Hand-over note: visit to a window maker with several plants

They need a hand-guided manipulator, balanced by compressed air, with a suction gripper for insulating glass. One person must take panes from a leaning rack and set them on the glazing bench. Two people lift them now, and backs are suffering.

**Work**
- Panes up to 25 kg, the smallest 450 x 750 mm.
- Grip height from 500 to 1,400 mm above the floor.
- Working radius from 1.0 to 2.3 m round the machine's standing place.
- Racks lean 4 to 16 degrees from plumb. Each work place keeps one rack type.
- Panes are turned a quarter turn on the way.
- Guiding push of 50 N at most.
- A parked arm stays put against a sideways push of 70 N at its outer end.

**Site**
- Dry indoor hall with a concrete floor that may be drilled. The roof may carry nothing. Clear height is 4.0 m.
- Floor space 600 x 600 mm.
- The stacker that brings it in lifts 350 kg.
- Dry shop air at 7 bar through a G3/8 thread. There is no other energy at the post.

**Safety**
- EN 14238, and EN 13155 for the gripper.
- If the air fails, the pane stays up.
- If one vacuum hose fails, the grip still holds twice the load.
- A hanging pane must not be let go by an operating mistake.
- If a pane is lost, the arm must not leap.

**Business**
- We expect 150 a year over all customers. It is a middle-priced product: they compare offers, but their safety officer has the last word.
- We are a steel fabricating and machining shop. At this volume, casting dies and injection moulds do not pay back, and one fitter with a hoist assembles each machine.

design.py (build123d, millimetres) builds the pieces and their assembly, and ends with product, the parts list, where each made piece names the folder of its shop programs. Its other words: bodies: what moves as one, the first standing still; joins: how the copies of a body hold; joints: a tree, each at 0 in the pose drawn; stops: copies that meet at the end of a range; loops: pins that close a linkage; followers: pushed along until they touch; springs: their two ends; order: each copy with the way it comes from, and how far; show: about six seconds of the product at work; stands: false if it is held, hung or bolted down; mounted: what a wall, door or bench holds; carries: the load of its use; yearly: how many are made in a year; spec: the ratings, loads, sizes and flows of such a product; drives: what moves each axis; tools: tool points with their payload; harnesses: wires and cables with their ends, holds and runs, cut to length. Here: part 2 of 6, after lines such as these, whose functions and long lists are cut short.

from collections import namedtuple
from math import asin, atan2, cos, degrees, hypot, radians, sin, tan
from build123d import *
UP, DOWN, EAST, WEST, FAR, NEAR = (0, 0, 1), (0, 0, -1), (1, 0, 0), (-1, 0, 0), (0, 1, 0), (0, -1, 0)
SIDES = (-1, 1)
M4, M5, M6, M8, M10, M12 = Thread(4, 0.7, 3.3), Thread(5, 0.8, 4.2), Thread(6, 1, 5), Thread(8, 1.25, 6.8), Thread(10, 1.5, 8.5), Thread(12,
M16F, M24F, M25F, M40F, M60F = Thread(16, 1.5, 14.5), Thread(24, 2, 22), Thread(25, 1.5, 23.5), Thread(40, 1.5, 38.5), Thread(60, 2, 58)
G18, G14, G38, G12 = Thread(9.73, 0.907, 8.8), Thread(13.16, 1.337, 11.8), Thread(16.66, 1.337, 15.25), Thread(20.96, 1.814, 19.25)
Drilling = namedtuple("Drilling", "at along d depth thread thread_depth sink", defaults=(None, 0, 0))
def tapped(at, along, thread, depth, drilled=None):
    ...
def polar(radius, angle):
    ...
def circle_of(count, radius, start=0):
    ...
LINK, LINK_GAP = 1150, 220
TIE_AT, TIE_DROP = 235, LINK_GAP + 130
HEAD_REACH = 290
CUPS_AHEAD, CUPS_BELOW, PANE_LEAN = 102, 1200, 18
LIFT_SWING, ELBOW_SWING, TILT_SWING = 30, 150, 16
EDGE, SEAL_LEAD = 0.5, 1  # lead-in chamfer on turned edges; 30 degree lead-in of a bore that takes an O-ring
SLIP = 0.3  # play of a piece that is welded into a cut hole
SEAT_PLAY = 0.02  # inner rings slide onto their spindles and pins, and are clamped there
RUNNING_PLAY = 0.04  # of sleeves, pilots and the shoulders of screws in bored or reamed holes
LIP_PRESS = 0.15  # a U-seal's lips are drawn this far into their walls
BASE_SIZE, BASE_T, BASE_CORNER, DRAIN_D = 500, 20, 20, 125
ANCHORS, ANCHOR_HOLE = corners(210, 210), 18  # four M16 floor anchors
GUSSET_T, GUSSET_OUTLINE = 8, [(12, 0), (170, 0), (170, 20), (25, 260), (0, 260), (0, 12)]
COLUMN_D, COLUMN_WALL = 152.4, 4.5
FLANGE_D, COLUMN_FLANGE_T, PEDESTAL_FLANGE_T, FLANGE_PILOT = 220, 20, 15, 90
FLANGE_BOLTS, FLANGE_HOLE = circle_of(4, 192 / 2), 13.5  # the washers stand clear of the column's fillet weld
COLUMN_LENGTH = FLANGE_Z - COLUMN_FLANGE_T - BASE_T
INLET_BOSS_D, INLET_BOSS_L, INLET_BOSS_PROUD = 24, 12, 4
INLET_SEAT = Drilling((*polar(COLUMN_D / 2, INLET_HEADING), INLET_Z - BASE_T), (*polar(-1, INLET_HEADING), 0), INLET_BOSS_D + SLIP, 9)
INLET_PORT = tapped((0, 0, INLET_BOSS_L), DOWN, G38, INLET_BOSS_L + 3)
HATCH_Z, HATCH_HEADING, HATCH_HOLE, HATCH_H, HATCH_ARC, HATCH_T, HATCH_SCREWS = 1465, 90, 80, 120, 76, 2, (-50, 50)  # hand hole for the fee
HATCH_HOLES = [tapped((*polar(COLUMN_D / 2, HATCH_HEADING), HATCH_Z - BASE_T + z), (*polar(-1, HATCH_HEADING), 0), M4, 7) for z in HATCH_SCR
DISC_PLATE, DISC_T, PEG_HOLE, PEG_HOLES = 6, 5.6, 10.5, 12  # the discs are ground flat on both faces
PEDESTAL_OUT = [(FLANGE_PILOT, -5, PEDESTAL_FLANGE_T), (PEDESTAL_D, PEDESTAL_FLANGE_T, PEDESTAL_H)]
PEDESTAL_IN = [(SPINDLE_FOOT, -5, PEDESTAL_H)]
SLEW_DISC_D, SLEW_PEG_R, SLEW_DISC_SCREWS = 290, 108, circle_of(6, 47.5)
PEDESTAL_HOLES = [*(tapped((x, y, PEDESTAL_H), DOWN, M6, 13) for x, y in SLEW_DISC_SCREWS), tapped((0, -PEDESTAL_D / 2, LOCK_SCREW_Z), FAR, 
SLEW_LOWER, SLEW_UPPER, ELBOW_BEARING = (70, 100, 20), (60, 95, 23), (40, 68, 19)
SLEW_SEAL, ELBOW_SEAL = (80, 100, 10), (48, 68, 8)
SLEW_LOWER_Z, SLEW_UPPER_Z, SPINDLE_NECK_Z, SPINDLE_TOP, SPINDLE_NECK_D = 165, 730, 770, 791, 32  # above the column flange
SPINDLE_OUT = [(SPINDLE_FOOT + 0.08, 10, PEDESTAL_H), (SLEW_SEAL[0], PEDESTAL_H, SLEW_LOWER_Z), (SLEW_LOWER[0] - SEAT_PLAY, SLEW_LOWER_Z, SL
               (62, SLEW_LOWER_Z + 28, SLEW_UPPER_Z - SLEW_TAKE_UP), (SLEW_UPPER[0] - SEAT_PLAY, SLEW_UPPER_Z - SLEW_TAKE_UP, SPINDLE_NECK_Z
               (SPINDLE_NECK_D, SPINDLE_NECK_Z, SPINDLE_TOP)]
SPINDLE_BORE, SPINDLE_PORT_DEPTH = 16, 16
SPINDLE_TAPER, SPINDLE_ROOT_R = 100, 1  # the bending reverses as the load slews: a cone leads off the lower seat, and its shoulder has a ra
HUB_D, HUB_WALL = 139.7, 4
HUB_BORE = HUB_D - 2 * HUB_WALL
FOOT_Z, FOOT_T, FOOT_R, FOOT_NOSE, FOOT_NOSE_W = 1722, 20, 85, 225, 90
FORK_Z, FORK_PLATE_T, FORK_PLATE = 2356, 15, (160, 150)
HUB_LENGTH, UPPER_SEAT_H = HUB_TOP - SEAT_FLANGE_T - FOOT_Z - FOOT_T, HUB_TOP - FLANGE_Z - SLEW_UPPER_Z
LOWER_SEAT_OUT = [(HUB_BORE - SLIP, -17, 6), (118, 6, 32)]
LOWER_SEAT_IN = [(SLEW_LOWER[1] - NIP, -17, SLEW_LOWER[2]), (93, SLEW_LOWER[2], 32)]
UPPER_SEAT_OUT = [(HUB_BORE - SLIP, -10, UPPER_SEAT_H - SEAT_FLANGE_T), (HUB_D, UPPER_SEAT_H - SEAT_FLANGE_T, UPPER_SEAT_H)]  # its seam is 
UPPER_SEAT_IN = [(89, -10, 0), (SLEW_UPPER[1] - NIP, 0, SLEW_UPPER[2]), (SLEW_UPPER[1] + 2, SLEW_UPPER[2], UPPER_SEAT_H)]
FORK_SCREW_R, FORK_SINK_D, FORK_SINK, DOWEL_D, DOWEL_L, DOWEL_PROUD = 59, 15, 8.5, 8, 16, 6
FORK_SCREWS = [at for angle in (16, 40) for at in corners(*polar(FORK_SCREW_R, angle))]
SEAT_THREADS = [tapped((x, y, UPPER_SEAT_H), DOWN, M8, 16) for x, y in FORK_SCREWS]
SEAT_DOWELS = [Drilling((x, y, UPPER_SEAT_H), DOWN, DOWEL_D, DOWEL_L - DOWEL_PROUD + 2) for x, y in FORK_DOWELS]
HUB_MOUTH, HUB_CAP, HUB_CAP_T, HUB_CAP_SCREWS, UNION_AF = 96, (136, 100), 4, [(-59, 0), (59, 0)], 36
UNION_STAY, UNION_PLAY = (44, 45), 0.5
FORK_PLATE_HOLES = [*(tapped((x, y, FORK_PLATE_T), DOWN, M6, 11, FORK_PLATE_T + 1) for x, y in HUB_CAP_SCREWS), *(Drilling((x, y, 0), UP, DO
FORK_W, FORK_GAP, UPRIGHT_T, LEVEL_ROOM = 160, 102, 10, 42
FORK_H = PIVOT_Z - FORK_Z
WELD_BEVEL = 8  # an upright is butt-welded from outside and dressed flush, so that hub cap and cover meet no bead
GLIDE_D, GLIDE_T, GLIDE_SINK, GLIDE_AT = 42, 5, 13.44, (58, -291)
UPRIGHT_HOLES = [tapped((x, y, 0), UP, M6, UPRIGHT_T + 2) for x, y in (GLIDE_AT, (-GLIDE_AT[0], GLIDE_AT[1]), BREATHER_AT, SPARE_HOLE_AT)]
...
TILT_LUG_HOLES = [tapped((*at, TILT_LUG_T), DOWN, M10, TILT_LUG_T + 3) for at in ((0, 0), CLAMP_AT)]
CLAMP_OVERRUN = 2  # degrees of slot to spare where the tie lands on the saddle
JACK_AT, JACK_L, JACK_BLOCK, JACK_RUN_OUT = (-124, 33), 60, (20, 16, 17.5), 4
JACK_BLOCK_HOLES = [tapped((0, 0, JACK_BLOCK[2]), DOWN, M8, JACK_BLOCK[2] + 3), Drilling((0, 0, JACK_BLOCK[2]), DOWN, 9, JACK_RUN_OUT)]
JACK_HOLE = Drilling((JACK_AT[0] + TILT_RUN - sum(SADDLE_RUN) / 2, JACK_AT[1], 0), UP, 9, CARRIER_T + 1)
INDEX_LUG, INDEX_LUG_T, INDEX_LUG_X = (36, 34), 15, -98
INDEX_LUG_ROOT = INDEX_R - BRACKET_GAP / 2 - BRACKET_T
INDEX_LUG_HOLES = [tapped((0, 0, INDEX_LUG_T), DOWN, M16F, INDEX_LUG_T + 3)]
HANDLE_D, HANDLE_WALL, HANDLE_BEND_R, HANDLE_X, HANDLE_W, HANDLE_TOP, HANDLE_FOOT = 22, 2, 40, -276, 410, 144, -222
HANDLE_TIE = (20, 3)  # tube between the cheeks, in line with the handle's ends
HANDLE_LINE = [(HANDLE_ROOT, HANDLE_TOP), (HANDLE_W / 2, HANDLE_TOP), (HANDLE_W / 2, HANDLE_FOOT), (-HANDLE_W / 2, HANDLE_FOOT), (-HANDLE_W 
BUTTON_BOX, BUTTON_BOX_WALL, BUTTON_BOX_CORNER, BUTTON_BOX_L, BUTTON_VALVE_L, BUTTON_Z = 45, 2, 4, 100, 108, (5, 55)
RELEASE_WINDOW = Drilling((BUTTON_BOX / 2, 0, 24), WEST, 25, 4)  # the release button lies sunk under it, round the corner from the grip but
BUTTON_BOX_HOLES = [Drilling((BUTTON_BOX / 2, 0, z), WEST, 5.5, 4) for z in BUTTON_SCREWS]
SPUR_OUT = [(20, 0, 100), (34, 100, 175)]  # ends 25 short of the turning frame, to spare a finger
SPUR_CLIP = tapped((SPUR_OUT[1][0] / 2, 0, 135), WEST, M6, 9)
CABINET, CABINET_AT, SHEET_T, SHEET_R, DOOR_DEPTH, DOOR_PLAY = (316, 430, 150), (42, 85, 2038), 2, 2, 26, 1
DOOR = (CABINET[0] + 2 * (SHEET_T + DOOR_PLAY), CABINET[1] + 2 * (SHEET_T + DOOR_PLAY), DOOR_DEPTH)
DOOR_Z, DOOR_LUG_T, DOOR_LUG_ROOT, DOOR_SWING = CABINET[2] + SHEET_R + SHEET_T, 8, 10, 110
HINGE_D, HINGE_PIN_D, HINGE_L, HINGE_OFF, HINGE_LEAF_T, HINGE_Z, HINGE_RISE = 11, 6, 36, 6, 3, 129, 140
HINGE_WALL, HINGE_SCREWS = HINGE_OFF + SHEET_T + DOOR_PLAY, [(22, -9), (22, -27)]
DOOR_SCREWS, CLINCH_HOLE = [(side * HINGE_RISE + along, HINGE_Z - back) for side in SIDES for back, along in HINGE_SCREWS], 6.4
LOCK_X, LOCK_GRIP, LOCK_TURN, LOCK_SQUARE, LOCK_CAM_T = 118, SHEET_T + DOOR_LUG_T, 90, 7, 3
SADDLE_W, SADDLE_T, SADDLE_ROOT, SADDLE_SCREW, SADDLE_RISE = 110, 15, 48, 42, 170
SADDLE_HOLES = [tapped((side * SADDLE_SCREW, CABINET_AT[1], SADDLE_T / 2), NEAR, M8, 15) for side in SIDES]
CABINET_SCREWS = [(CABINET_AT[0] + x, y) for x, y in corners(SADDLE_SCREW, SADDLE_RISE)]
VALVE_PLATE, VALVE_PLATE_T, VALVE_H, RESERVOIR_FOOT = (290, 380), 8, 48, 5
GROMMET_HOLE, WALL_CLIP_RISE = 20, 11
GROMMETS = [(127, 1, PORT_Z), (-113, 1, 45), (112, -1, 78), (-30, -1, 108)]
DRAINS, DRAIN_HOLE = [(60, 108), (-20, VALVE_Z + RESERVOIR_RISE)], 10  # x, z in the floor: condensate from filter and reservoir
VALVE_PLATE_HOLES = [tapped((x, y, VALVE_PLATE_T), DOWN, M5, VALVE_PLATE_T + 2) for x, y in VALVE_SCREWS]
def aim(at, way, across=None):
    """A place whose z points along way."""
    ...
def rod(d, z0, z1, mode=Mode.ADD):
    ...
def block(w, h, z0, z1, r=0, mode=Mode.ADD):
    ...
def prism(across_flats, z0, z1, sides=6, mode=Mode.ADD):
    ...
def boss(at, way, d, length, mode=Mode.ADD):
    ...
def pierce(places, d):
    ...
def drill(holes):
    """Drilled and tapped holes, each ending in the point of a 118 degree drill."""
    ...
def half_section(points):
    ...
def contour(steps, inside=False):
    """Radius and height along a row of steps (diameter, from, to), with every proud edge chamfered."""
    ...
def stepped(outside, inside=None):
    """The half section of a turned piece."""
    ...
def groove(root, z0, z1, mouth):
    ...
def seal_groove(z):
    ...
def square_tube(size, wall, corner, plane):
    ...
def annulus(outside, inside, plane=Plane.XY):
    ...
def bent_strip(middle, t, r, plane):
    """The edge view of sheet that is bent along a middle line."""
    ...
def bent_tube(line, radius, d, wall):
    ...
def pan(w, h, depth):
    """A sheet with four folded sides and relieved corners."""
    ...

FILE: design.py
def tangent(point, centre, r, side):
    """Where a line from the point touches the circle: on its left (1) or right (-1) as seen from there."""
    dx, dy = centre[0] - point[0], centre[1] - point[1]
    x, y = polar(r, degrees(atan2(dy, dx)) + side * (90 + degrees(asin(r / hypot(dx, dy)))))
    return centre[0] + x, centre[1] + y


def tombstone(r, foot_w, foot_y, rise=0, plane=Plane.XY):
    """A round crown about (0, rise), with straight flanks down to a foot."""
    x, y = tangent((foot_w / 2, foot_y), (0, rise), r, -1)
    with BuildSketch(plane, mode=Mode.PRIVATE) as outline:
        with BuildLine():
            Polyline((-x, y), (-foot_w / 2, foot_y), (foot_w / 2, foot_y), (x, y))
            ThreePointArc((x, y), (0, rise + r), (-x, y))
        make_face()
    return outline.sketch


# ================================================================ column
def make_base_plate():
    with BuildPart() as piece:
        block(BASE_SIZE, BASE_SIZE, 0, BASE_T, BASE_CORNER)
        pierce(ANCHORS, ANCHOR_HOLE)
        Hole(DRAIN_D / 2)
    return piece.part


def make_gusset():
    with BuildPart() as piece:
        with BuildSketch():
            Polygon(*GUSSET_OUTLINE, align=None)
        extrude(amount=GUSSET_T)
    return piece.part


def make_column():
    with BuildPart() as piece:
        extrude(annulus(COLUMN_D, COLUMN_D - 2 * COLUMN_WALL), COLUMN_LENGTH)
        boss((0, 0, HATCH_Z - BASE_T), (*polar(1, HATCH_HEADING), 0), HATCH_HOLE, COLUMN_D, Mode.SUBTRACT)
        drill([INLET_SEAT, *HATCH_HOLES])
    return piece.part


def make_inlet_boss():
    with BuildPart() as piece:
        rod(INLET_BOSS_D, 0, INLET_BOSS_L)
        drill([INLET_PORT])
    return piece.part


def rolled(r, t, width, arc):
    """A strip rolled to an inner radius."""
    revolve(half_section([(r, -width / 2), (r + t, -width / 2), (r + t, width / 2), (r, width / 2)]), Axis.Z, arc)


def hatch_drillings():
    return [Drilling((*polar(COLUMN_D / 2 + HATCH_T, HATCH_ARC / 2), z), (*polar(-1, HATCH_ARC / 2), 0), 4.5, 2 * HATCH_T) for z in HATCH_SCREWS]


def make_column_hatch():
    with BuildPart() as piece:
        rolled(COLUMN_D / 2, HATCH_T, HATCH_H, HATCH_ARC)
        drill(hatch_drillings())
    return piece.part


def flange(t):
    with BuildPart() as piece:
        extrude(annulus(FLANGE_D, FLANGE_PILOT + SLIP), t)
        pierce(FLANGE_BOLTS, FLANGE_HOLE)
    return piece.part


def make_column_flange():
    return flange(COLUMN_FLANGE_T)


def make_pedestal_flange():
    return flange(PEDESTAL_FLANGE_T)


def make_pedestal():
    with BuildPart() as piece:
        revolve(stepped(PEDESTAL_OUT, PEDESTAL_IN), Axis.Z)
        drill(PEDESTAL_HOLES)
    return piece.part


def tapered(points):
    """The spindle's contour, with a long cone in place of the step above the lower bearing."""
    d, start, _ = SPINDLE_OUT[3]
    k = [height for _, height in points].index(start)
    r, end = points[k - 1][0], start + SPINDLE_TAPER
    return [*points[:k - 1], (r, end - SPINDLE_TAPER * (2 * r - d) / (SPINDLE_OUT[2][0] - d)), (d / 2, end), *points[k + 2:]]


def root_at(piece, z):
    """The inner edge of a shoulder."""
    return piece.edges().filter_by(GeomType.CIRCLE).filter_by_position(Axis.Z, z - 0.1, z + 0.1).sort_by(SortBy.RADIUS)[0]


def make_slew_spindle():
    """Its bore carries the air up to the rotary union"""
    foot = SPINDLE_OUT[0][1]
    with BuildPart() as piece:
        revolve(half_section([(0, foot), *tapered(contour(SPINDLE_OUT)), (0, SPINDLE_TOP)]), Axis.Z)
        fillet(root_at(piece, SLEW_LOWER_Z), SPINDLE_ROOT_R)
        rod(SPINDLE_BORE, foot, SPINDLE_TOP, Mode.SUBTRACT)
        drill([tapped((0, 0, z), way, G12, SPINDLE_PORT_DEPTH, SPINDLE_PORT_DEPTH + 6) for z, way in ((foot, UP), (SPINDLE_TOP, DOWN))])
    return piece.part


def make_slew_disc():
    with BuildPart() as piece:
        extrude(annulus(SLEW_DISC_D, SLEW_SEAL[0] + SLIP), DISC_T)
        pierce(SLEW_DISC_SCREWS, 6.6)
        pierce(circle_of(PEG_HOLES, SLEW_PEG_R), PEG_HOLE)
    return piece.part


# ================================================================ hub and fork
def tail_holes():
    """For the striker of a slew that is limited by pegs; two screws blank them."""
    tail = (FOOT_TAIL, TONGUE_W / 2)
    along = (Vector(tangent(tail, (0, 0), FOOT_R, -1)) - Vector(tail)).normalized()
    x, y, _ = Vector(tail) + along * TAIL_SCREW_BACK
    return [tapped((x, side * y, FOOT_T / 2), (-along.Y, side * along.X, 0), M6, 14) for side in SIDES]


def make_foot_plate():
    nose, tail = (-FOOT_NOSE, FOOT_NOSE_W / 2), (FOOT_TAIL, TONGUE_W / 2)
    flank = [tail, tangent(tail, (0, 0), FOOT_R, -1), tangent(nose, (0, 0), FOOT_R, 1), nose]
    with BuildPart() as piece:
        with BuildSketch() as outline:
            Circle(FOOT_R)
            Polygon(*flank, *[(x, -y) for x, y in flank[::-1]], align=None)
            fillet(outline.vertices().group_by(Axis.X)[0], 15)
        extrude(amount=FOOT_T)
        Hole(HUB_BORE / 2)
        pierce([(SLEW_BRAKE_R, 0)], TONGUE_NOTCH)
        drill(FOOT_GUIDES + tail_holes())
    return piece.part


def make_hub_tube():
    with BuildPart() as piece:
        extrude(annulus(HUB_D, HUB_BORE), HUB_LENGTH)
    return piece.part


def make_lower_seat():
    with BuildPart() as piece:
        revolve(stepped(LOWER_SEAT_OUT, LOWER_SEAT_IN), Axis.Z)
    return piece.part


def make_upper_seat():
    with BuildPart() as piece:
        revolve(stepped(UPPER_SEAT_OUT, UPPER_SEAT_IN), Axis.Z)
        drill(SEAT_THREADS + SEAT_DOWELS)
    return piece.part


def make_fork_plate():
    with BuildPart() as piece:
        block(*FORK_PLATE, 0, FORK_PLATE_T, 10)
        Hole(HUB_MOUTH / 2)
        with Locations(*[(x, y, FORK_PLATE_T) for x, y in FORK_SCREWS]):
            CounterBoreHole(4.5, FORK_SINK_D / 2, FORK_SINK)
        drill(FORK_PLATE_HOLES)
    return piece.part


def make_hub_cap():
    """Shuts the bearing room"""
    with BuildPart() as piece:
        block(*HUB_CAP, 0, HUB_CAP_T, 35)
        Hole(SPINDLE_NECK_D / 2 + 1.5)
        pierce(HUB_CAP_SCREWS, 6.6)
    return piece.part


def make_union_stay():
    """Takes the rotary union's housing round with the hub"""
    with BuildPart() as piece:
        block(*UNION_STAY, 0, HUB_CAP_T)
    return piece.part


def upright_blank():
    with BuildPart(mode=Mode.PRIVATE) as blank:
        extrude(tombstone(FORK_W / 2, FORK_W, -FORK_H), UPRIGHT_T)
        Hole(SPACER_D / 2)
        pierce([(0, -LINK_GAP)], LEVEL_ROOM)
    return blank.part


def make_upright():
    with BuildPart() as piece:
        add(upright_blank())
        chamfer(piece.edges().group_by(Axis.Y)[0].sort_by(Axis.Z)[-1], WELD_BEVEL)
        drill(UPRIGHT_HOLES)
    return piece.part


def make_levelling_bar():
    """Hangs on the upper pin and carries the lower one: two screws swing it until the elbow stands plumb"""
    with BuildPart() as piece:
        extrude(tombstone(LEVEL_BAR_W / 2, LEVEL_BAR_W, -LEVEL_SCREW_DROP - 18), LEVEL_BAR_T)
        pierce([(0, 0), (0, -LINK_GAP)], PIN_D)
    return piece.part


def make_levelling_block():
    with BuildPart() as piece:
        block(*LEVEL_BLOCK[:2], 0, LEVEL_BLOCK[2])
        drill(LEVEL_BLOCK_HOLES)
    return piece.part


def make_cover_post():
    with BuildPart() as piece:
        rod(POST_D, 0, COVER_POST_L)
        drill(COVER_POST_HOLES)
    return piece.part


def fork_cover_form(wall):
    """The cover's skin, or its inside: the face narrows toward the crown, so that the flanks open out."""
    lean = (FORK_W / 2 - COVER_CROWN_R) / COVER_DEPTH
    slant, crown_rise = hypot(1, lean), COVER_CROWN_RISE * (1 - wall / COVER_DEPTH)
    with BuildPart(mode=Mode.PRIVATE) as form:
        for z, r, width, chin, rise in ((0, FORK_W / 2 - wall * slant, FORK_W, 5, 0), (COVER_DEPTH - wall, COVER_CROWN_R - wall * (slant - lean), COVER_FACE_W, COVER_CHIN, crown_rise)):
            with BuildSketch(Plane.XY.offset(z)) as outline:
                add(tombstone(r, width - 2 * wall, chin - FORK_H + wall, rise))
                fillet(outline.vertices().group_by(Axis.Y)[0], COVER_EDGE + 3 - wall)
        loft(ruled=True)
        fillet(form.edges().group_by(Axis.Z)[-1], COVER_EDGE - wall)
    return form.part


def make_fork_cover():
    with BuildPart() as piece:
        add(fork_cover_form(0))
        add(fork_cover_form(COVER_WALL), mode=Mode.SUBTRACT)
        pierce(COVER_SCREWS, 5.5)
    return piece.part


def make_cylinder_post():
    with BuildPart() as piece:
        extrude(tombstone(CYLINDER_POST_W / 2, CYLINDER_POST_W, -CYLINDER_POST_H), CYLINDER_POST_T)
        Hole(POST_BUSH_D / 2)
    return piece.part


def make_cabinet_saddle():
    with BuildPart() as piece:
        with BuildSketch():
            with Locations((0, SADDLE_ROOT)):
                Rectangle(SADDLE_W, CABINET_AT[1] - SADDLE_ROOT, align=(Align.CENTER, Align.MIN))
            Circle(HUB_D / 2 + 0.1, mode=Mode.SUBTRACT)
        extrude(amount=SADDLE_T)
        drill(SADDLE_HOLES)
    return piece.part


def make_cabinet():
    with BuildPart() as piece:
        pan(*CABINET)
        pierce(CABINET_SCREWS, 9)
        for x, side, z in GROMMETS:
            boss((x, side * CABINET[1] / 2, z), (0, -side, 0), GROMMET_HOLE, SHEET_T, Mode.SUBTRACT)
        for x, z in DRAINS:
            boss((x, -CABINET[1] / 2, z), FAR, DRAIN_HOLE, SHEET_T, Mode.SUBTRACT)
        for y, z in DOOR_SCREWS:
            boss((-CABINET[0] / 2, y, z), EAST, CLINCH_HOLE, SHEET_T, Mode.SUBTRACT)
    return piece.part


def make_door_lug():
    """The door shuts on it, and the lock's cam turns in behind it"""
    with BuildPart() as piece:
        extrude(tombstone(9, 30, -DOOR_LUG_ROOT), DOOR_LUG_T)
    return piece.part


def make_cabinet_door():
    with BuildPart() as piece:
        pan(*DOOR)
        pierce([(LOCK_X, 0)], PANEL_HOLE)
    return piece.part


def make_valve_plate():
    with BuildPart() as piece:
        block(*VALVE_PLATE, 0, VALVE_PLATE_T, 10)
        pierce(CABINET_SCREWS, 9)
        drill(VALVE_PLATE_HOLES)
    return piece.part


# ================================================================ parallelogram
def arm_outline():
    with BuildSketch(Plane.XZ, mode=Mode.PRIVATE) as outline:
        with Locations((-LINK / 2, 0)):
            SlotCenterToCenter(LINK, 2 * ARM_END_R)
    return outline.sketch


def arm(clips):
    with BuildPart() as piece:
        extrude(square_tube(ARM_SIZE, ARM_WALL, ARM_CORNER, Plane.YZ.offset(-LINK - ARM_END_R)), LINK + 2 * ARM_END_R)
        extrude(arm_outline(), ARM_SIZE, both=True, mode=Mode.INTERSECT)
        pierce([aim((x, 0, 0), FAR) for x in BOSS_STATIONS], BOSS_D + SLIP)
        drill(clips)
    return piece.part


def make_upper_arm():
    return arm(ARM_CLIPS)


def make_lower_arm():
    return arm([])


def make_arm_cap():
    with BuildPart() as piece:
        rolled(ARM_CAP_R - END_CAP_T, END_CAP_T, ARM_CAP_W, ARM_CAP_ARC)
    return piece.part


def make_pivot_boss():
    with BuildPart() as piece:
        revolve(stepped(BOSS_OUT, BOSS_IN), Axis.Z)
    return piece.part


def spacer(length):
    with BuildPart() as piece:
        extrude(annulus(SPACER_D, SPACER_BORE), length)
    return piece.part


def make_bearing_spacer():
    with BuildPart() as piece:
        revolve(stepped(SPACER_OUT, SPACER_IN), Axis.Z)
    return piece.part


def make_pivot_shim():
    return spacer(SHIM_L)


def sleeve_steps(plate):
    """Outside and bore of a sleeve that passes a plate this thick and meets the bearing."""
    length = SHIM_L + plate + END_FLOAT
    return [(SPACER_D - RUNNING_PLAY, 0, length)], [(PIN_D, 0, length)]


def sleeve(plate):
    with BuildPart() as piece:
        revolve(stepped(*sleeve_steps(plate)), Axis.Z)
    return piece.part


def make_levelling_spacer():
    return sleeve(UPRIGHT_T)


def make_head_sleeve():
    return sleeve(CHEEK_T)


def make_rod_spacer():
    return spacer((FORK_GAP - ROD_END_BALL_W) / 2)


def pin_steps(length):
    return [(PIN_D - SEAT_PLAY, -length / 2, length / 2)]


def pin_holes(length):
    return [tapped((0, 0, side * length / 2), (0, 0, -side), M8, PIN_THREAD) for side in SIDES]


def pin(length):
    with BuildPart() as piece:
        revolve(stepped(pin_steps(length)), Axis.Z)
        drill(pin_holes(length))
    return piece.part


def make_fork_pin():
    return pin(FORK_PIN_L - PIN_END_PLAY)


def make_link_pin():
    return pin(LINK_PIN_L - PIN_END_PLAY)


def make_foot_pin():
    return pin(FOOT_PIN_L)


def make_pin_washer():
    with BuildPart() as piece:
        rod(WASHER_D, 0, WASHER_T)
        chamfer(piece.edges().sort_by(Axis.Z)[-1], EDGE)
        with Locations((0, 0, WASHER_T)):
            CounterSinkHole(WASHER_HOLE / 2, WASHER_SINK / 2, counter_sink_angle=90)
    return piece.part


def make_tie_plate():
    flank = [(TIE_END_R, -TIE_DROP), (TIE_WAIST_R, -LINK_GAP), (TIE_END_R, 0)]
    with BuildPart() as piece:
        with BuildSketch() as outline:
            Polygon(*flank, *[(-x, y) for x, y in flank[::-1]], align=None)
            fillet(outline.vertices().group_by(Axis.Y)[1], 400)
            with Locations((0, 0), (0, -TIE_DROP)):
                Circle(TIE_END_R)
        extrude(amount=CHEEK_T)
        pierce([(0, 0), (0, -LINK_GAP), (0, -TIE_DROP)], PIN_D)
    return piece.part


# ================================================================ balancing cylinder
def make_barrel():
    with BuildPart() as piece:
        prism(BARREL_AF, BARREL_Z, BARREL_END, 8)
        r, lead = BORE / 2, SEAL_LEAD / tan(radians(30))
        revolve(half_section([(0, BARREL_Z), (r + SEAL_LEAD, BARREL_Z), (r, BARREL_Z + lead), (r, BARREL_END - lead), (r + SEAL_LEAD, BARREL_END), (0, BARREL_END)]), Axis.Z, mode=Mode.SUBTRACT)
        drill(BARREL_HOLES)
    return piece.part


def make_foot_cap():
    with BuildPart() as piece:
        revolve(stepped(FOOT_CAP_OUT), Axis.Z)
        prism(BARREL_AF, FOOT_CAP_Z, LANDING_Z, 8, Mode.INTERSECT)
        groove(*seal_groove(FOOT_SEAL_Z), BORE)
        with Locations(*[aim((x, y, FOOT_CAP_Z), DOWN) for x, y in CAP_SCREWS]):
            CounterBoreHole(3.3, CAP_SINK_D / 2, CAP_SINK)
        drill(FOOT_CAP_HOLES)
    return piece.part


def make_clevis_lug():
    with BuildPart() as piece:
        extrude(tombstone(CLEVIS_R, CLEVIS_ROOT, -FOOT_CAP_Z), CLEVIS_T)
        Hole(PIN_D / 2)
        drill([CLEVIS_SCREW])
    return piece.part


def make_rod_cap():
    """The rod's collar sinks into its drained well when the arm is down, and a wiper shields the bush"""
    with BuildPart() as piece:
        revolve(stepped(ROD_CAP_OUT, ROD_CAP_IN), Axis.Z)
        prism(BARREL_AF, HIGH_STOP, CYLINDER_TOP, 8, Mode.INTERSECT)
        groove(*seal_groove(ROD_CAP_SEAL_Z), BORE)
        with Locations(*[(x, y, CYLINDER_TOP) for x, y in CAP_SCREWS]):
            CounterBoreHole(3.3, CAP_SINK_D / 2, CAP_SINK)
        drill([DRAIN_PORT])
    return piece.part


def make_piston():
    with BuildPart() as piece:
        revolve(stepped(PISTON_OUT), Axis.Z)
        groove(*PISTON_GROOVE, BORE)
        groove(*GUIDE_GROOVE, BORE)
        drill([PISTON_HOLE])
    return piece.part


def make_piston_rod():
    with BuildPart() as piece:
        revolve(stepped(ROD_OUT), Axis.Z)
        for relief in ROD_RELIEFS:
            groove(*relief, ROD_D)
    return piece.part


def make_rod_collar():
    with BuildPart() as piece:
        extrude(annulus(COLLAR_D, M24F.d + 0.5), COLLAR_T)
    return piece.part


# ================================================================ head and elbow
def make_head_cheek():
    lower = (0, -LINK_GAP)
    with BuildPart() as piece:
        with BuildSketch():
            Polygon((HEAD_R, -LINK_GAP), (HEAD_R, 0), tangent(HEAD_BROW[0], (0, 0), HEAD_R, 1), *HEAD_BROW, (-HEAD_NOSE, HEAD_FLOOR),
                    HEAD_KNEE, HEAD_THROAT, tangent(HEAD_THROAT, lower, HEAD_R, -1), align=None)
            with Locations((0, 0), lower):
                Circle(HEAD_R)
        extrude(amount=CHEEK_T)
        pierce([(0, 0), lower], SPACER_D)
    return piece.part


def make_head_web():
    with BuildPart() as piece:
        extrude(bent_strip(HEAD_WEB_LINE, HEAD_WEB_T, HEAD_WEB_R, Plane.XZ), FORK_GAP / 2, both=True)
        pierce([(-HEAD_REACH, 0, HEAD_FLOOR)], ELBOW_D + SLIP)
    return piece.part


def make_head_deck():
    with BuildPart() as piece:
        with BuildSketch():
            with Locations((DECK_FRONT, 0)):
                Rectangle(DECK_BACK - DECK_FRONT, FORK_GAP, align=(Align.MIN, Align.CENTER))
        extrude(amount=DECK_T)
        Hole((ELBOW_D + SLIP) / 2)
        drill(DECK_HOLES)
    return piece.part


def make_elbow_cap():
    """Keeps dust out of the upper bearing"""
    with BuildPart() as piece:
        block(*ELBOW_CAP, 0, SHEET_T, 30)
        Hole(ELBOW_GROMMET[0] / 2)
        pierce(ELBOW_CAP_SCREWS, 5.5)
    return piece.part


def make_elbow_housing():
    with BuildPart() as piece:
        revolve(stepped(ELBOW_HOUSING_OUT, ELBOW_HOUSING_IN), Axis.Z)
        drill(ELBOW_HOUSING_HOLES)
    return piece.part


def make_elbow_disc():
    with BuildPart() as piece:
        extrude(annulus(ELBOW_DISC_D, ELBOW_DISC_BORE), DISC_T)
        pierce(ELBOW_DISC_SCREWS, 5.5)
        pierce(circle_of(PEG_HOLES, ELBOW_PEG_R), PEG_HOLE)
    return piece.part


def make_stop_peg():
    """A bar through its cross hole holds it while the nut is tightened"""
    with BuildPart() as piece:
        revolve(stepped(PEG_OUT), Axis.Z)
        drill([PEG_TOMMY_HOLE])
    return piece.part


# ================================================================ drop arm
def make_elbow_spindle():
    with BuildPart() as piece:
        revolve(stepped(ELBOW_SPINDLE_OUT), Axis.Z)
        fillet(root_at(piece, ELBOW_LOWER_Z), SHOULDER_R)
        rod(ELBOW_SPINDLE_BORE, ELBOW_SPINDLE_OUT[0][1], ELBOW_SPINDLE_OUT[-1][2], Mode.SUBTRACT)
    return piece.part

def make_drop_beam():
    with BuildPart() as piece:
        extrude(square_tube(BEAM_SIZE, BEAM_WALL, BEAM_CORNER, Plane((-BEAM_TAIL, 0, BEAM_Z), x_dir=FAR, z_dir=EAST)), BEAM_TAIL + BEAM_END)
        pierce([(0, 0, BEAM_Z)], ELBOW_BEARING[0] + SLIP)
        drill(BEAM_CLIPS + PLUG_WELDS)
    return piece.part


def make_beam_cap():
    with BuildPart() as piece:
        block(BEAM_SIZE - BEAM_WALL, BEAM_SIZE - BEAM_WALL, 0, END_CAP_T, BEAM_CORNER - BEAM_WALL / 2)
        Hole(VENT_D / 2)
    return piece.part


def make_beam_collar():
    """Closes the beam's mouth round the tube."""
    with BuildPart() as piece:
        block(BEAM_SIZE, BEAM_SIZE, 0, BEAM_COLLAR_T, BEAM_CORNER)
        Hole((DROP_TUBE_D + SLIP) / 2)
    return piece.part


def make_tube_heel():
    """Welded on the tube's tail and plug-welded in the beam, it takes the bending off the collar"""
    size = BEAM_SIZE - 2 * BEAM_WALL - SLIP
    with BuildPart() as piece:
        block(size, size, 0, BEAM_COLLAR_T, BEAM_CORNER)
        Hole(10)
    return piece.part


def make_brake_lug():
    """Doubles the beam's top wall: it is welded all round to the beam, and the spindle all round to it. It carries caliper and striker."""
    with BuildPart() as piece:
        with BuildSketch():
            Circle(BRAKE_LUG_R)
            Rectangle(LUG_TAIL, TONGUE_W, align=(Align.MAX, Align.CENTER))
            with Locations((-STRIKER_R, 0)):
                Rectangle(STRIKER_W + SLIP, STRIKER_T + SLIP, mode=Mode.SUBTRACT)
        extrude(amount=FOOT_T)
        Hole((ELBOW_BEARING[0] + SLIP) / 2)
        pierce([(-ELBOW_BRAKE_R, 0)], TONGUE_NOTCH)
        drill(BRAKE_LUG_HOLES)
    return piece.part


def make_striker():
    """It ends short of the lug's underside and is plug-welded there, so that neither buffers nor caliper meet a bead"""
    with BuildPart() as piece:
        block(STRIKER_W, STRIKER_H, 0, STRIKER_T)
    return piece.part


def make_drop_tube():
    with BuildPart() as piece:
        bent_tube(DROP_LINE, DROP_BEND_R, DROP_TUBE_D, DROP_TUBE_WALL)
        drill(DROP_CLIPS)
    return piece.part


def make_swivel_flange():
    with BuildPart() as piece:
        extrude(annulus(JOINT_FLANGE_D, JOINT_FLANGE_BORE), JOINT_FLANGE_T)
        rod(PILOT_D, 0, PILOT_RECESS, Mode.SUBTRACT)
        drill(SWIVEL_FLANGE_HOLES)
    return piece.part


# ================================================================ brake caliper
def caliper_jaw_outline():
    with BuildSketch(Plane.XY.offset(CALIPER_FOOT), mode=Mode.PRIVATE) as outline:
        with Locations((CALIPER_FACE, 0)):
            Rectangle(CALIPER_BACK - CALIPER_FACE, CALIPER_W, align=(Align.MIN, Align.CENTER))
        chamfer(outline.vertices(), CALIPER_BEVEL)
    return outline.sketch


def make_caliper():
    with BuildPart() as piece:
        extrude(caliper_jaw_outline(), CALIPER_NECK - CALIPER_FOOT)
        block(BRAKE_PLATE, BRAKE_PLATE, CALIPER_NECK, CALIPER_TOP, BRAKE_PLATE_CORNER)
        with Locations((THROAT, 0, 0)):
            Box(THROAT - CALIPER_FACE, CALIPER_W, THROAT_W, align=(Align.MAX, Align.CENTER, Align.CENTER), mode=Mode.SUBTRACT)
        with Locations((SLOT_END, 0, SLOT_FLOOR)):
            Box(SLOT_END - CALIPER_FACE, CALIPER_W, CALIPER_NECK - SLOT_FLOOR, align=(Align.MAX, Align.CENTER, Align.MIN), mode=Mode.SUBTRACT)
        rod(BRAKE_D, BRAKE_SEAT, CALIPER_TOP, Mode.SUBTRACT)
        rod(PAD_D, ANVIL_POCKET, BRAKE_SEAT, Mode.SUBTRACT)
        drill([*TIE_SCREW_HOLES, ADJUSTER_HOLE, *CALIPER_HOLES])
    return piece.part


def make_caliper_guard():
    """Closes the throat's side round the disc."""
    with BuildPart() as piece:
        with BuildSketch():
            with Locations((CALIPER_FACE + CALIPER_BEVEL, GUARD_SPAN[0])):
                RectangleRounded(CALIPER_BACK - CALIPER_FACE - 2 * CALIPER_BEVEL, GUARD_SPAN[1] - GUARD_SPAN[0], 4, align=(Align.MIN, Align.MIN))
            Rectangle(2 * THROAT, GUARD_SLOT, mode=Mode.SUBTRACT)
        extrude(amount=SHEET_T)
        pierce(GUARD_SCREWS, 6.6)
    return piece.part


def make_brake_barrel():
    with BuildPart() as piece:
        revolve(half_section([*contour(BRAKE_BARREL_OUT), (0, BRAKE_TOP), (0, BRAKE_CROWN), *BRAKE_BORE_LINE[::-1]]), Axis.Z)
        drill([BRAKE_PORT])
    return piece.part


def make_brake_plate():
    with BuildPart() as piece:
        block(BRAKE_PLATE, BRAKE_PLATE, 0, BRAKE_PLATE_T, BRAKE_PLATE_CORNER)
        Hole(BRAKE_PLATE_HOLE / 2)
        pierce(BRAKE_SCREWS, 6.6)
    return piece.part


def make_brake_piston():
    with BuildPart() as piece:
        revolve(stepped(BRAKE_PISTON_OUT), Axis.Z)
        groove(*BRAKE_GROOVE, BRAKE_BORE)
    return piece.part


def make_brake_spring():
    """A coil that presses with 125 N, drawn as the tube that it fills"""
    with BuildPart() as piece:
        extrude(annulus(BRAKE_SPRING_D, BRAKE_SPRING_D - 2 * BRAKE_SPRING_WIRE), BRAKE_PISTON_Z - BRAKE_SEAT)
    return piece.part


# ================================================================ rotary joint
def make_joint_housing():
    with BuildPart() as piece:
        revolve(stepped(JOINT_HOUSING_OUT, JOINT_HOUSING_IN), Axis.Z)
        for ring in JOINT_GROOVES:
            groove(*ring, LAND_D)
        drill(JOINT_HOUSING_HOLES)
    return piece.part


def led_in(points):
    """The shaft's contour, with a long lead-in in place of the chamfer on the seals' land."""
    k = [height for _, height in points].index(JOINT_BEARING_Z)
    lead = [(points[k - 1][0], JOINT_BEARING_Z - LAND_LEAD[1]), (LAND_D / 2 - LAND_LEAD[0], JOINT_BEARING_Z)]
    return points[:k - 1] + lead + points[k + 1:]


def make_joint_shaft():
    with BuildPart() as piece:
        revolve(half_section([(0, JOINT_SHAFT_OUT[0][1]), *led_in(contour(JOINT_SHAFT_OUT)), (0, SHAFT_TOP)]), Axis.Z)
        drill(JOINT_SHAFT_HOLES)
    return piece.part


# ================================================================ gooseneck and control box
def neck_point(run, below=0):
    """A point along the gooseneck's last leg, or under it."""
    (x, z), (dx, dz) = polar(run, -NECK_SLOPE), polar(below, -NECK_SLOPE - 90)
    return x + dx - NECK_BACK, z + dz + NECK_KNEE


def neck_line(top, run):
    return [(0, top), (0, NECK_SHELF), (-NECK_BACK, NECK_SHELF), (-NECK_BACK, NECK_KNEE), neck_point(run)]


def make_gooseneck():
    with BuildPart() as piece:
        bent_tube(neck_line(SHAFT_END, NECK_RUN), NECK_BEND_R, NECK_D, NECK_WALL)
    return piece.part


def make_neck_wrap():
    with BuildPart() as piece:
        path = bent_tube(neck_line(WRAP_TOP, WRAP_RUN), NECK_BEND_R, WRAP_D, WRAP_WALL)
        with Locations(*[path.location_at((k + 0.5) / WRAP_LAPS) for k in range(WRAP_LAPS)]):
            add(make_ring(WRAP_D - WRAP_WALL, WRAP_D + 2 * WRAP_LAP_H, 3))
    return piece.part


def make_box_stay():
    with BuildPart() as piece:
        with BuildSketch():
            Polygon(*STAY_OUTLINE, align=None)
            with Locations((-BOX_BEHIND, BOX_Z + LOGIC_Y - LOGIC_SCREW)):
                Circle(4, mode=Mode.SUBTRACT)  # spares the tip of a valve's screw
        extrude(amount=STAY_T)
        drill(STAY_HOLES)
    return piece.part


def make_box_back():
    with BuildPart() as piece:
        block(BOX_W, BOX_H, 0, BOX_BACK_T, BOX_CORNER)
        pierce([GRIPPER_PORT], BOX_GROMMET[0])
        pierce([MANIFOLD_AT], PORT_HOLE)
        pierce(BULKHEADS.values(), BULKHEAD_HOLE)
        pierce(STAY_SCREWS, 6.6)
        pierce(LID_POSTS + TANK_SCREWS, 5.5)
        drill(BOX_BACK_HOLES)
    return piece.part


def box_side_line():
    x, y = (BOX_W - BOX_WALL) / 2, (BOX_H - BOX_WALL) / 2
    return [(0, -y), (x, -y), (x, y), (0, y)]


def make_box_side():
    with BuildPart() as piece:
        extrude(bent_strip(box_side_line(), BOX_WALL, BOX_CORNER - BOX_WALL, Plane.XY.offset(BOX_BACK_T)), BOX_SIDE_H, dir=UP)
        drill([SILENCER_PORT])
    return piece.part


def box_lid_form(inset):
    shoulder = LID_RIM_H - inset / 4
    with BuildPart(mode=Mode.PRIVATE) as form:
        for z, back in ((0, -LID_RIM), (shoulder, 0.5 - LID_RIM), (shoulder + LID_RIM_BLEND, LID_DRAFT / 2), (BOX_DEPTH - BOX_SEAM - inset, LID_DRAFT)):
            draft = inset + back
            with BuildSketch(Plane.XY.offset(z)):
                RectangleRounded(BOX_W + 2 - 2 * draft, BOX_H + 2 - 2 * draft, BOX_CORNER + 1 - draft)
        loft(ruled=True)
        fillet(form.edges().group_by(Axis.Z)[-1], LID_EDGE - inset)
    return form.part


def make_box_lid():
    with BuildPart() as piece:
        add(box_lid_form(0))
        add(box_lid_form(LID_WALL), mode=Mode.SUBTRACT)
        pierce([SELECTOR_AT, INDICATOR_AT, DIAL_AT, GAUGE_AT], PANEL_HOLE)
        pierce(LID_POSTS, 5.5)
        pierce(LID_STOPS, 4.5)
    return piece.part


def make_lid_post():
    with BuildPart() as piece:
        rod(POST_D, 0, LID_POST_L)
        drill(LID_POST_HOLES)
    return piece.part


def make_dial_scale():
    """One tick for each 2.5 kg of load, which is 0.15 bar."""
    with BuildPart() as piece:
        extrude(annulus(SCALE_D, PANEL_HOLE), SCALE_T)
        pierce(DIAL_STOPS, 4.5)
        with BuildSketch(Plane.XY.offset(SCALE_T)):
            with Locations(*[Rot(0, 0, angle) * Pos(sum(TICK_SPAN) / 2, 0) for angle in TICK_ANGLES]):
                Rectangle(TICK_SPAN[1] - TICK_SPAN[0], TICK_W)
        extrude(amount=-TICK_DEPTH, mode=Mode.SUBTRACT)
    return piece.part


# ================================================================ gripper
def in_gripper(x, z):
    """A point of the gooseneck's plane, measured square to the pane."""
    return tuple(Vector(x - CUPS_AHEAD, z + CUPS_BELOW).rotate(Axis.Z, PANE_LEAN))[:2]


def tilt_pivot():
    return in_gripper(*neck_point(TILT_RUN, TILT_BELOW))


def make_bracket_cheek():
    ridge = [in_gripper(*neck_point(run, NECK_D / 2)) for run in (SADDLE_RUN[1] + 25, SADDLE_RUN[0] - 3)]
    with BuildPart() as piece:
        with BuildSketch() as outline:
            Polygon(*ridge, BRACKET_HEEL, BRACKET_WAIST, (BRACKET_WAIST[0], BRACKET_FLOOR), (BRACKET_FRONT, BRACKET_FLOOR), BRACKET_BROW, align=None)
            fillet(outline.vertices(), 4)
        extrude(amount=BRACKET_T)
        pierce([tilt_pivot()], TILT_PIN_D)
    return piece.part


def make_clamp_cheek():
    """The far cheek, slotted for the clamp lever"""
    play = degrees((CLAMP_SLOT - M10.d) / 2 / CLAMP_R)
    with BuildPart() as piece:
        add(make_bracket_cheek())
        with BuildSketch():
            with BuildLine(mode=Mode.PRIVATE) as track:
                CenterArc(tilt_pivot(), CLAMP_R, 180 + PANE_LEAN - NECK_SLOPE + play, TILT_SWING + CLAMP_OVERRUN)
            SlotArc(track.wire(), CLAMP_SLOT)
        extrude(amount=BRACKET_T, both=True, mode=Mode.SUBTRACT)
    return piece.part


def make_tilt_lug():
    with BuildPart() as piece:
        with BuildSketch() as outline:
            Polygon(*TILT_LUG_OUTLINE, align=None)
            fillet(outline.vertices().sort_by(Axis.Y)[:2], 15)
        extrude(amount=TILT_LUG_T)
        drill(TILT_LUG_HOLES)
    return piece.part


def make_bracket_saddle():
    with BuildPart() as piece:
        block(SADDLE_RUN[1] - SADDLE_RUN[0], SADDLE_PLATE_W, 0, CARRIER_T)
        drill([JACK_HOLE])
    return piece.part


def make_jack_block():
    """Its mouth clears the screw's run-out, so that the head seats and ends the travel"""
    with BuildPart() as piece:
        block(*JACK_BLOCK[:2], 0, JACK_BLOCK[2])
        drill(JACK_BLOCK_HOLES)
    return piece.part


def make_bracket_belly():
    with BuildPart() as piece:
        block(BELLY_L, BRACKET_GAP, 0, BRACKET_T)
    return piece.part


def make_spin_plate():
    with BuildPart() as piece:
        block(SPIN_PLATE_H, BRACKET_GAP, 0, JOINT_FLANGE_T)
        Hole(JOINT_FLANGE_BORE / 2)
        rod(PILOT_D, 0, PILOT_RECESS, Mode.SUBTRACT)
        pierce(SPIN_SCREWS, 6.6)
    return piece.part


def make_index_lug():
    with BuildPart() as piece:
        extrude(tombstone(INDEX_LUG[1] / 2, INDEX_LUG[0], -INDEX_LUG_ROOT), INDEX_LUG_T)
        drill(INDEX_LUG_HOLES)
    return piece.part


def make_handle():
    with BuildPart() as piece:
        bent_tube(HANDLE_LINE, HANDLE_BEND_R, HANDLE_D, HANDLE_WALL)
    return piece.part


def make_handle_tie():
    d, wall = HANDLE_TIE
    with BuildPart() as piece:
        extrude(annulus(d, d - 2 * wall), BRACKET_GAP)
    return piece.part


def make_button_box():
    with BuildPart() as piece:
        extrude(square_tube(BUTTON_BOX, BUTTON_BOX_WALL, BUTTON_BOX_CORNER, Plane.XY), BUTTON_BOX_L)
        drill([*BUTTON_BOX_HOLES, RELEASE_WINDOW])
    return piece.part


def make_hose_spur():
    """Holds the hose loop clear of the turning frame."""
    with BuildPart() as piece:
        revolve(stepped(SPUR_OUT), Axis.Z)
        drill([SPUR_CLIP])
    return piece.part


def make_carrier():
    with BuildPart() as piece:
        with BuildSketch() as outline:
            Rectangle(CARRIER_W, RAIL_GAP + 10)
            Circle(CARRIER_DISC_D / 2)
            fillet(outline.vertices().filter_by(lambda corner: abs(corner.X) < CARRIER_W), 8)
            with PolarLocations(INDEX_R, 4):  # upright and crosswise
                SlotOverall(*INDEX_SLOT, mode=Mode.SUBTRACT)
        extrude(amount=CARRIER_T)
        Hole((SHAFT_SPIGOT + SLIP) / 2)
        pierce(circle_of(2, SHAFT_D / 2 + ELBOW_RISE + 2, 90), 20)  # the vacuum hoses' way
    return piece.part


def make_cup_rail():
    """Each rail is welded shut, and is the duct of one vacuum circuit."""
    with BuildPart() as piece:
        extrude(square_tube(RAIL_SIZE, RAIL_WALL, RAIL_CORNER, Plane.XY), RAIL_L / 2, both=True)
        drill(RAIL_HOLES)
    return piece.part


def make_cup_block():
    with BuildPart() as piece:
        block(CUP_BLOCK, CUP_BLOCK, CUP_BLOCK_END - CUP_BLOCK_L, CUP_BLOCK_END, RAIL_CORNER)
        drill(CUP_BLOCK_HOLES)
    return piece.part


def make_vacuum_stub():
    with BuildPart() as piece:
        rod(STUB_D, 0, STUB_L)
        drill(STUB_HOLES)
    return piece.part


# ================================================================ standard parts
CAP_HEADS = {4: (7, 3), 5: (8.5, 4), 6: (10, 5), 8: (13, 6)}  # head, key
BUTTON_HEADS = {4: (7.6, 2.2, 2.5), 5: (9.5, 2.75, 3)}  # head, height, key
BOLT_HEADS = {8: (13, 5.3), 12: (18, 7.5)}  # across flats, height
SHOULDER_HEADS, SHOULDER_THREAD = {GUIDE_D: (13, 5.5, 4), TILT_PIN_D: (18, 4, 5)}, 10  # head, height, key
HEXAGONS = {4: (7, 3.2, 2.2), 10: (16, 8.4, 5), 12: (18, 10.8, 6), 16: (24, 14.8, 8), 24: (36, ROD_NUT_H, 12)}  # across flats, nut, thin nut
LOCK_NUTS = {25: (38, 10.5), 40: (56, 12.3), 60: (80, 13.4)}  # outside, height


def hexagon(across_flats, z0, z1):
    """A hexagon with its corners turned off."""
    r, bevel = across_flats / 2, across_flats * 0.062
    with BuildPart(mode=Mode.PRIVATE) as head:
        revolve(half_section([(0, z0), (r, z0), (1.16 * r, z0 + bevel), (1.16 * r, z1 - bevel), (r, z1), (0, z1)]), Axis.Z)
        prism(across_flats, z0, z1, mode=Mode.INTERSECT)
    return head.part


def make_cap_screw(d, length):
    head, key = CAP_HEADS[d]
    with BuildPart() as piece:
        rod(head, 0, d)
        chamfer(piece.edges().sort_by(Axis.Z)[-1], d / 10)
        rod(d, -length, 0)
        prism(key, 0.45 * d, d, mode=Mode.SUBTRACT)
    return piece.part


def make_button_screw(d, length):
    head, height, key = BUTTON_HEADS[d]
    with BuildPart() as piece:
        with BuildSketch(Plane.XZ):
            with BuildLine():
                Polyline((0.2 * head, height), (0, height), (0, -length), (d / 2, -length), (d / 2, 0), (head / 2, 0), (head / 2, 0.15 * height))
                RadiusArc((0.2 * head, height), (head / 2, 0.15 * height), 0.6 * head)
            make_face()
        revolve(axis=Axis.Z)
        prism(key, 0.4 * height, height, mode=Mode.SUBTRACT)
    return piece.part


def make_sunk_screw(d, head, length):
    with BuildPart() as piece:
        revolve(half_section([(0, 0), (head / 2, 0), (d / 2, (d - head) / 2), (d / 2, -length), (0, -length)]), Axis.Z)
        prism(d / 2 + 1, 0.5 - d / 2, 0, mode=Mode.SUBTRACT)
    return piece.part


def make_shoulder_screw(d, length, size):
    """It seats on the end of its shoulder, at z = 0."""
    head, height, key = SHOULDER_HEADS[d]
    with BuildPart() as piece:
        revolve(stepped([(size.d, -SHOULDER_THREAD, 0), (d - RUNNING_PLAY, 0, length), (head, length, length + height)]), Axis.Z)
        prism(key, length + height - 3, length + height, mode=Mode.SUBTRACT)
    return piece.part


def make_dowel():
    with BuildPart() as piece:
        revolve(stepped([(DOWEL_D, 0, DOWEL_L)]), Axis.Z)
    return piece.part


def make_clinch_nut():
    with BuildPart() as piece:
        rod(8.7, 0, 2)
        rod(CLINCH_HOLE, -0.9, 0)
        Hole(M5.d / 2)
    return piece.part


def make_bolt(length, d=12):
    across_flats, height = BOLT_HEADS[d]
    with BuildPart() as piece:
        add(hexagon(across_flats, 0, height))
        rod(d, -length, 0)
    return piece.part


def make_set_screw(d, length):
    with BuildPart() as piece:
        rod(d, -length, 0)
        prism(d / 2, -min(d, length) / 2, 0, mode=Mode.SUBTRACT)
    return piece.part


def make_nut(d, thin=False):
    with BuildPart() as piece:
        add(hexagon(HEXAGONS[d][0], 0, HEXAGONS[d][2 if thin else 1]))
        Hole(d / 2)
    return piece.part


def make_peg_nut():
    with BuildPart() as piece:
        add(make_nut(10))
        extrude(annulus(14, 10), 11.4)  # collar with the nylon ring
    return piece.part


def make_rivet_nut():
    """The bulge that it is set with, behind the wall, is left off"""
    with BuildPart() as piece:
        rod(13, 0, RIVET_NUT_HEAD)
        rod(RIVET_NUT_D, -14, 0)
        Hole(M6.d / 2)
    return piece.part


def make_lock_nut(d):
    outside, height = LOCK_NUTS[d]
    with BuildPart() as piece:
        revolve(half_section([(d / 2, 0), (0.41 * outside, 0), (outside / 2, 2.5), (outside / 2, height), (d / 2, height)]), Axis.Z)
        with PolarLocations(outside / 2, 4):
            Box(5, 6, 2 * height, mode=Mode.SUBTRACT)
    return piece.part


def make_ring(bore, outside, width):
    """A washer, a bush, a buffer, a guide band, or the room that a wave spring fills."""
    with BuildPart() as piece:
        extrude(annulus(outside, bore), width)
        chamfer(piece.edges().filter_by(GeomType.CIRCLE), 0.3)
    return piece.part


def ball_row(r, width):
    """Where a ball bearing's rings part: the balls are drawn as a ridge on the inner ring"""
    return [(r, 0), (r, width / 4), (r + width / 4, width / 2), (r, 3 * width / 4), (r, width)]


def make_inner_ring(bearing, ring_d):
    bore, _, width = bearing
    with BuildPart() as piece:
        revolve(half_section(ball_row(ring_d / 2, width) + contour([(bore, 0, width)], True)[::-1]), Axis.Z)
    return piece.part


def make_outer_ring(bearing, ring_d):
    _, outside, width = bearing
    with BuildPart() as piece:
        revolve(half_section(contour([(outside, 0, width)]) + ball_row(ring_d / 2 + 0.03, width)[::-1]), Axis.Z)
    return piece.part


def make_anchor():
    """Only the part of a bonded M16 anchor that stands above the floor is drawn"""
    with BuildPart() as piece:
        rod(16, -45, 0)
    return piece.part


def raceway(bore, outside):
    return bore / 2 + 0.28 * (outside - bore), bore / 2 + 0.42 * (outside - bore)


def make_taper_cone(bore, outside, width):
    """Inner ring, rollers and cage as one cone, large end on z = 0"""
    small, large = raceway(bore, outside)
    with BuildPart() as piece:
        revolve(half_section([(bore / 2, 1), (bore / 2 + 1, 0), (large, 0), (small, width), (bore / 2, width)]), Axis.Z)
    return piece.part


def make_taper_cup(bore, outside, width):
    small, large = raceway(bore, outside)
    with BuildPart() as piece:
        revolve(half_section([(large + 0.03, 0), (outside / 2, 0), (outside / 2, width - 0.6), (outside / 2 - 0.6, width), (small + 0.03, width)]), Axis.Z)
    return piece.part


def make_lip_seal(bore, outside, width):
    r, rim = bore / 2, outside / 2
    with BuildPart() as piece:
        revolve(half_section([(r + 1, 0), (rim, 0), (rim, width), (rim - 2, width), (rim - 2, 2), (r + 3, 2), (r + 3, width - 1), (r, width - 1), (r, width - 3)]), Axis.Z)
    return piece.part


def make_u_seal(bore, outside, width):
    """Its thin lips face the air, at z = 0; its heel stands clear of the barrel."""
    r, rim, middle, web = bore / 2, outside / 2, (bore + outside) / 4, 0.6 * width
    with BuildPart() as piece:
        revolve(half_section([(r - LIP_PRESS, 0.5), (r + 1, 0), (middle - 1, web), (middle + 1, web), (rim - 1, 0), (rim + LIP_PRESS, 0.5),
                              (rim - 0.5, web), (rim - 0.5, width), (r, width), (r, web)]), Axis.Z)
    return piece.part


def make_rod_wiper():
    r, rim = ROD_D / 2, WIPER_D / 2
    with BuildPart() as piece:
        revolve(half_section([(r + 1.5, 0), (rim, 0), (rim, WIPER_SEAT), (r + 3, WIPER_SEAT), (r + 0.6, WIPER_H), (r, WIPER_H), (r, WIPER_H - 1), (r + 1.5, WIPER_SEAT - 1)]), Axis.Z)
    return piece.part


def make_glide_pad():
    """Guides the lower arm into the fork."""
    with BuildPart() as piece:
        rod(GLIDE_D, 0, GLIDE_T)
        chamfer(piece.edges().sort_by(Axis.Z)[-1], 2)
        with Locations((0, 0, GLIDE_T)):
            CounterSinkHole(3.3, GLIDE_SINK / 2, counter_sink_angle=90)
    return piece.part


def make_peg_buffer():
    with BuildPart() as piece:
        block(STRIKER_W, PEG_H, 0, PEG_BUFFER_T, 1)
    return piece.part


def make_clamp_lever():
    with BuildPart() as piece:
        revolve(stepped([(M10.d, -CLAMP_STUD, 0), (16, 0, 10), (22, 10, 36)]), Axis.Z)
        boss((0, 0, 26), (cos(radians(20)), 0, sin(radians(20))), 12, 80)
        fillet(piece.faces().sort_by(Axis.X)[-1].edges(), 4)
    return piece.part


def make_hinge_leaf():
    back = HINGE_WALL - HINGE_LEAF_T
    with BuildPart() as piece:
        with BuildSketch():
            Circle(HINGE_D / 2)
            Polygon((-2, 0), (2, 0), (2, 8), (HINGE_WALL, 8), (HINGE_WALL, 30), (back, 30), (back, 12), (-2, 12), align=None)
        extrude(amount=-HINGE_L)
        rod(HINGE_PIN_D, 0, HINGE_L + 0.1)
        rod(HINGE_D - 2, HINGE_L + 0.1, HINGE_L + 2)
        for y, z in HINGE_SCREWS:
            boss((back, y, z), EAST, 5.5, HINGE_LEAF_T, Mode.SUBTRACT)
    return piece.part


def make_hinge_knuckle():
    with BuildPart() as piece:
        with BuildSketch():
            Circle(HINGE_D / 2)
            with Locations((HINGE_OFF, 0)):
                Rectangle(HINGE_LEAF_T, 14, align=(Align.MAX, Align.MAX))
        extrude(amount=HINGE_L)
        Hole(HINGE_PIN_D / 2 + 0.05)
    return piece.part


def make_lock_body():
    with BuildPart() as piece:
        revolve(stepped([(22, 0.1 - LOCK_GRIP, 0), (28, 0, 5)]), Axis.Z)
        Hole(6.05)
    return piece.part

def make_lock_wing():
    with BuildPart() as piece:
        block(LOCK_SQUARE, LOCK_SQUARE, 0.2 - LOCK_GRIP - LOCK_CAM_T, -LOCK_GRIP)
        rod(12, -LOCK_GRIP, 5.1)
        rod(20, 5.1, 9)
        block(36, 7, 9, 26, 3)
        rod(M5.d, -LOCK_GRIP - LOCK_CAM_T, 0, Mode.SUBTRACT)
    return piece.part


def make_lock_cam():
    with BuildPart() as piece:
        with BuildSketch():
            with Locations((11, 0)):
                SlotOverall(42, 18)
        extrude(amount=LOCK_CAM_T)
        chamfer(piece.edges().group_by(Axis.Z)[-1], 1)
        block(LOCK_SQUARE + 0.05, LOCK_SQUARE + 0.05, 0, LOCK_CAM_T, mode=Mode.SUBTRACT)
    return piece.part


def make_o_ring(bore, cord):
    with BuildPart() as piece:
        Torus((bore + cord) / 2, cord / 2)
    return piece.part


def make_rod_end():
    """ISO 12240-4, size K 25, with a female M24 x 2 shank."""
    with BuildPart() as piece:
        boss((0, -11, 0), FAR, 60, 22)
        rod(33.5, -ROD_END_H, -24)
        add(hexagon(36, -ROD_END_H, 14 - ROD_END_H))
        boss((0, -20, 0), FAR, 40.06, 40, Mode.SUBTRACT)
        rod(M24F.d, -ROD_END_H, 44 - ROD_END_H, Mode.SUBTRACT)
    return piece.part
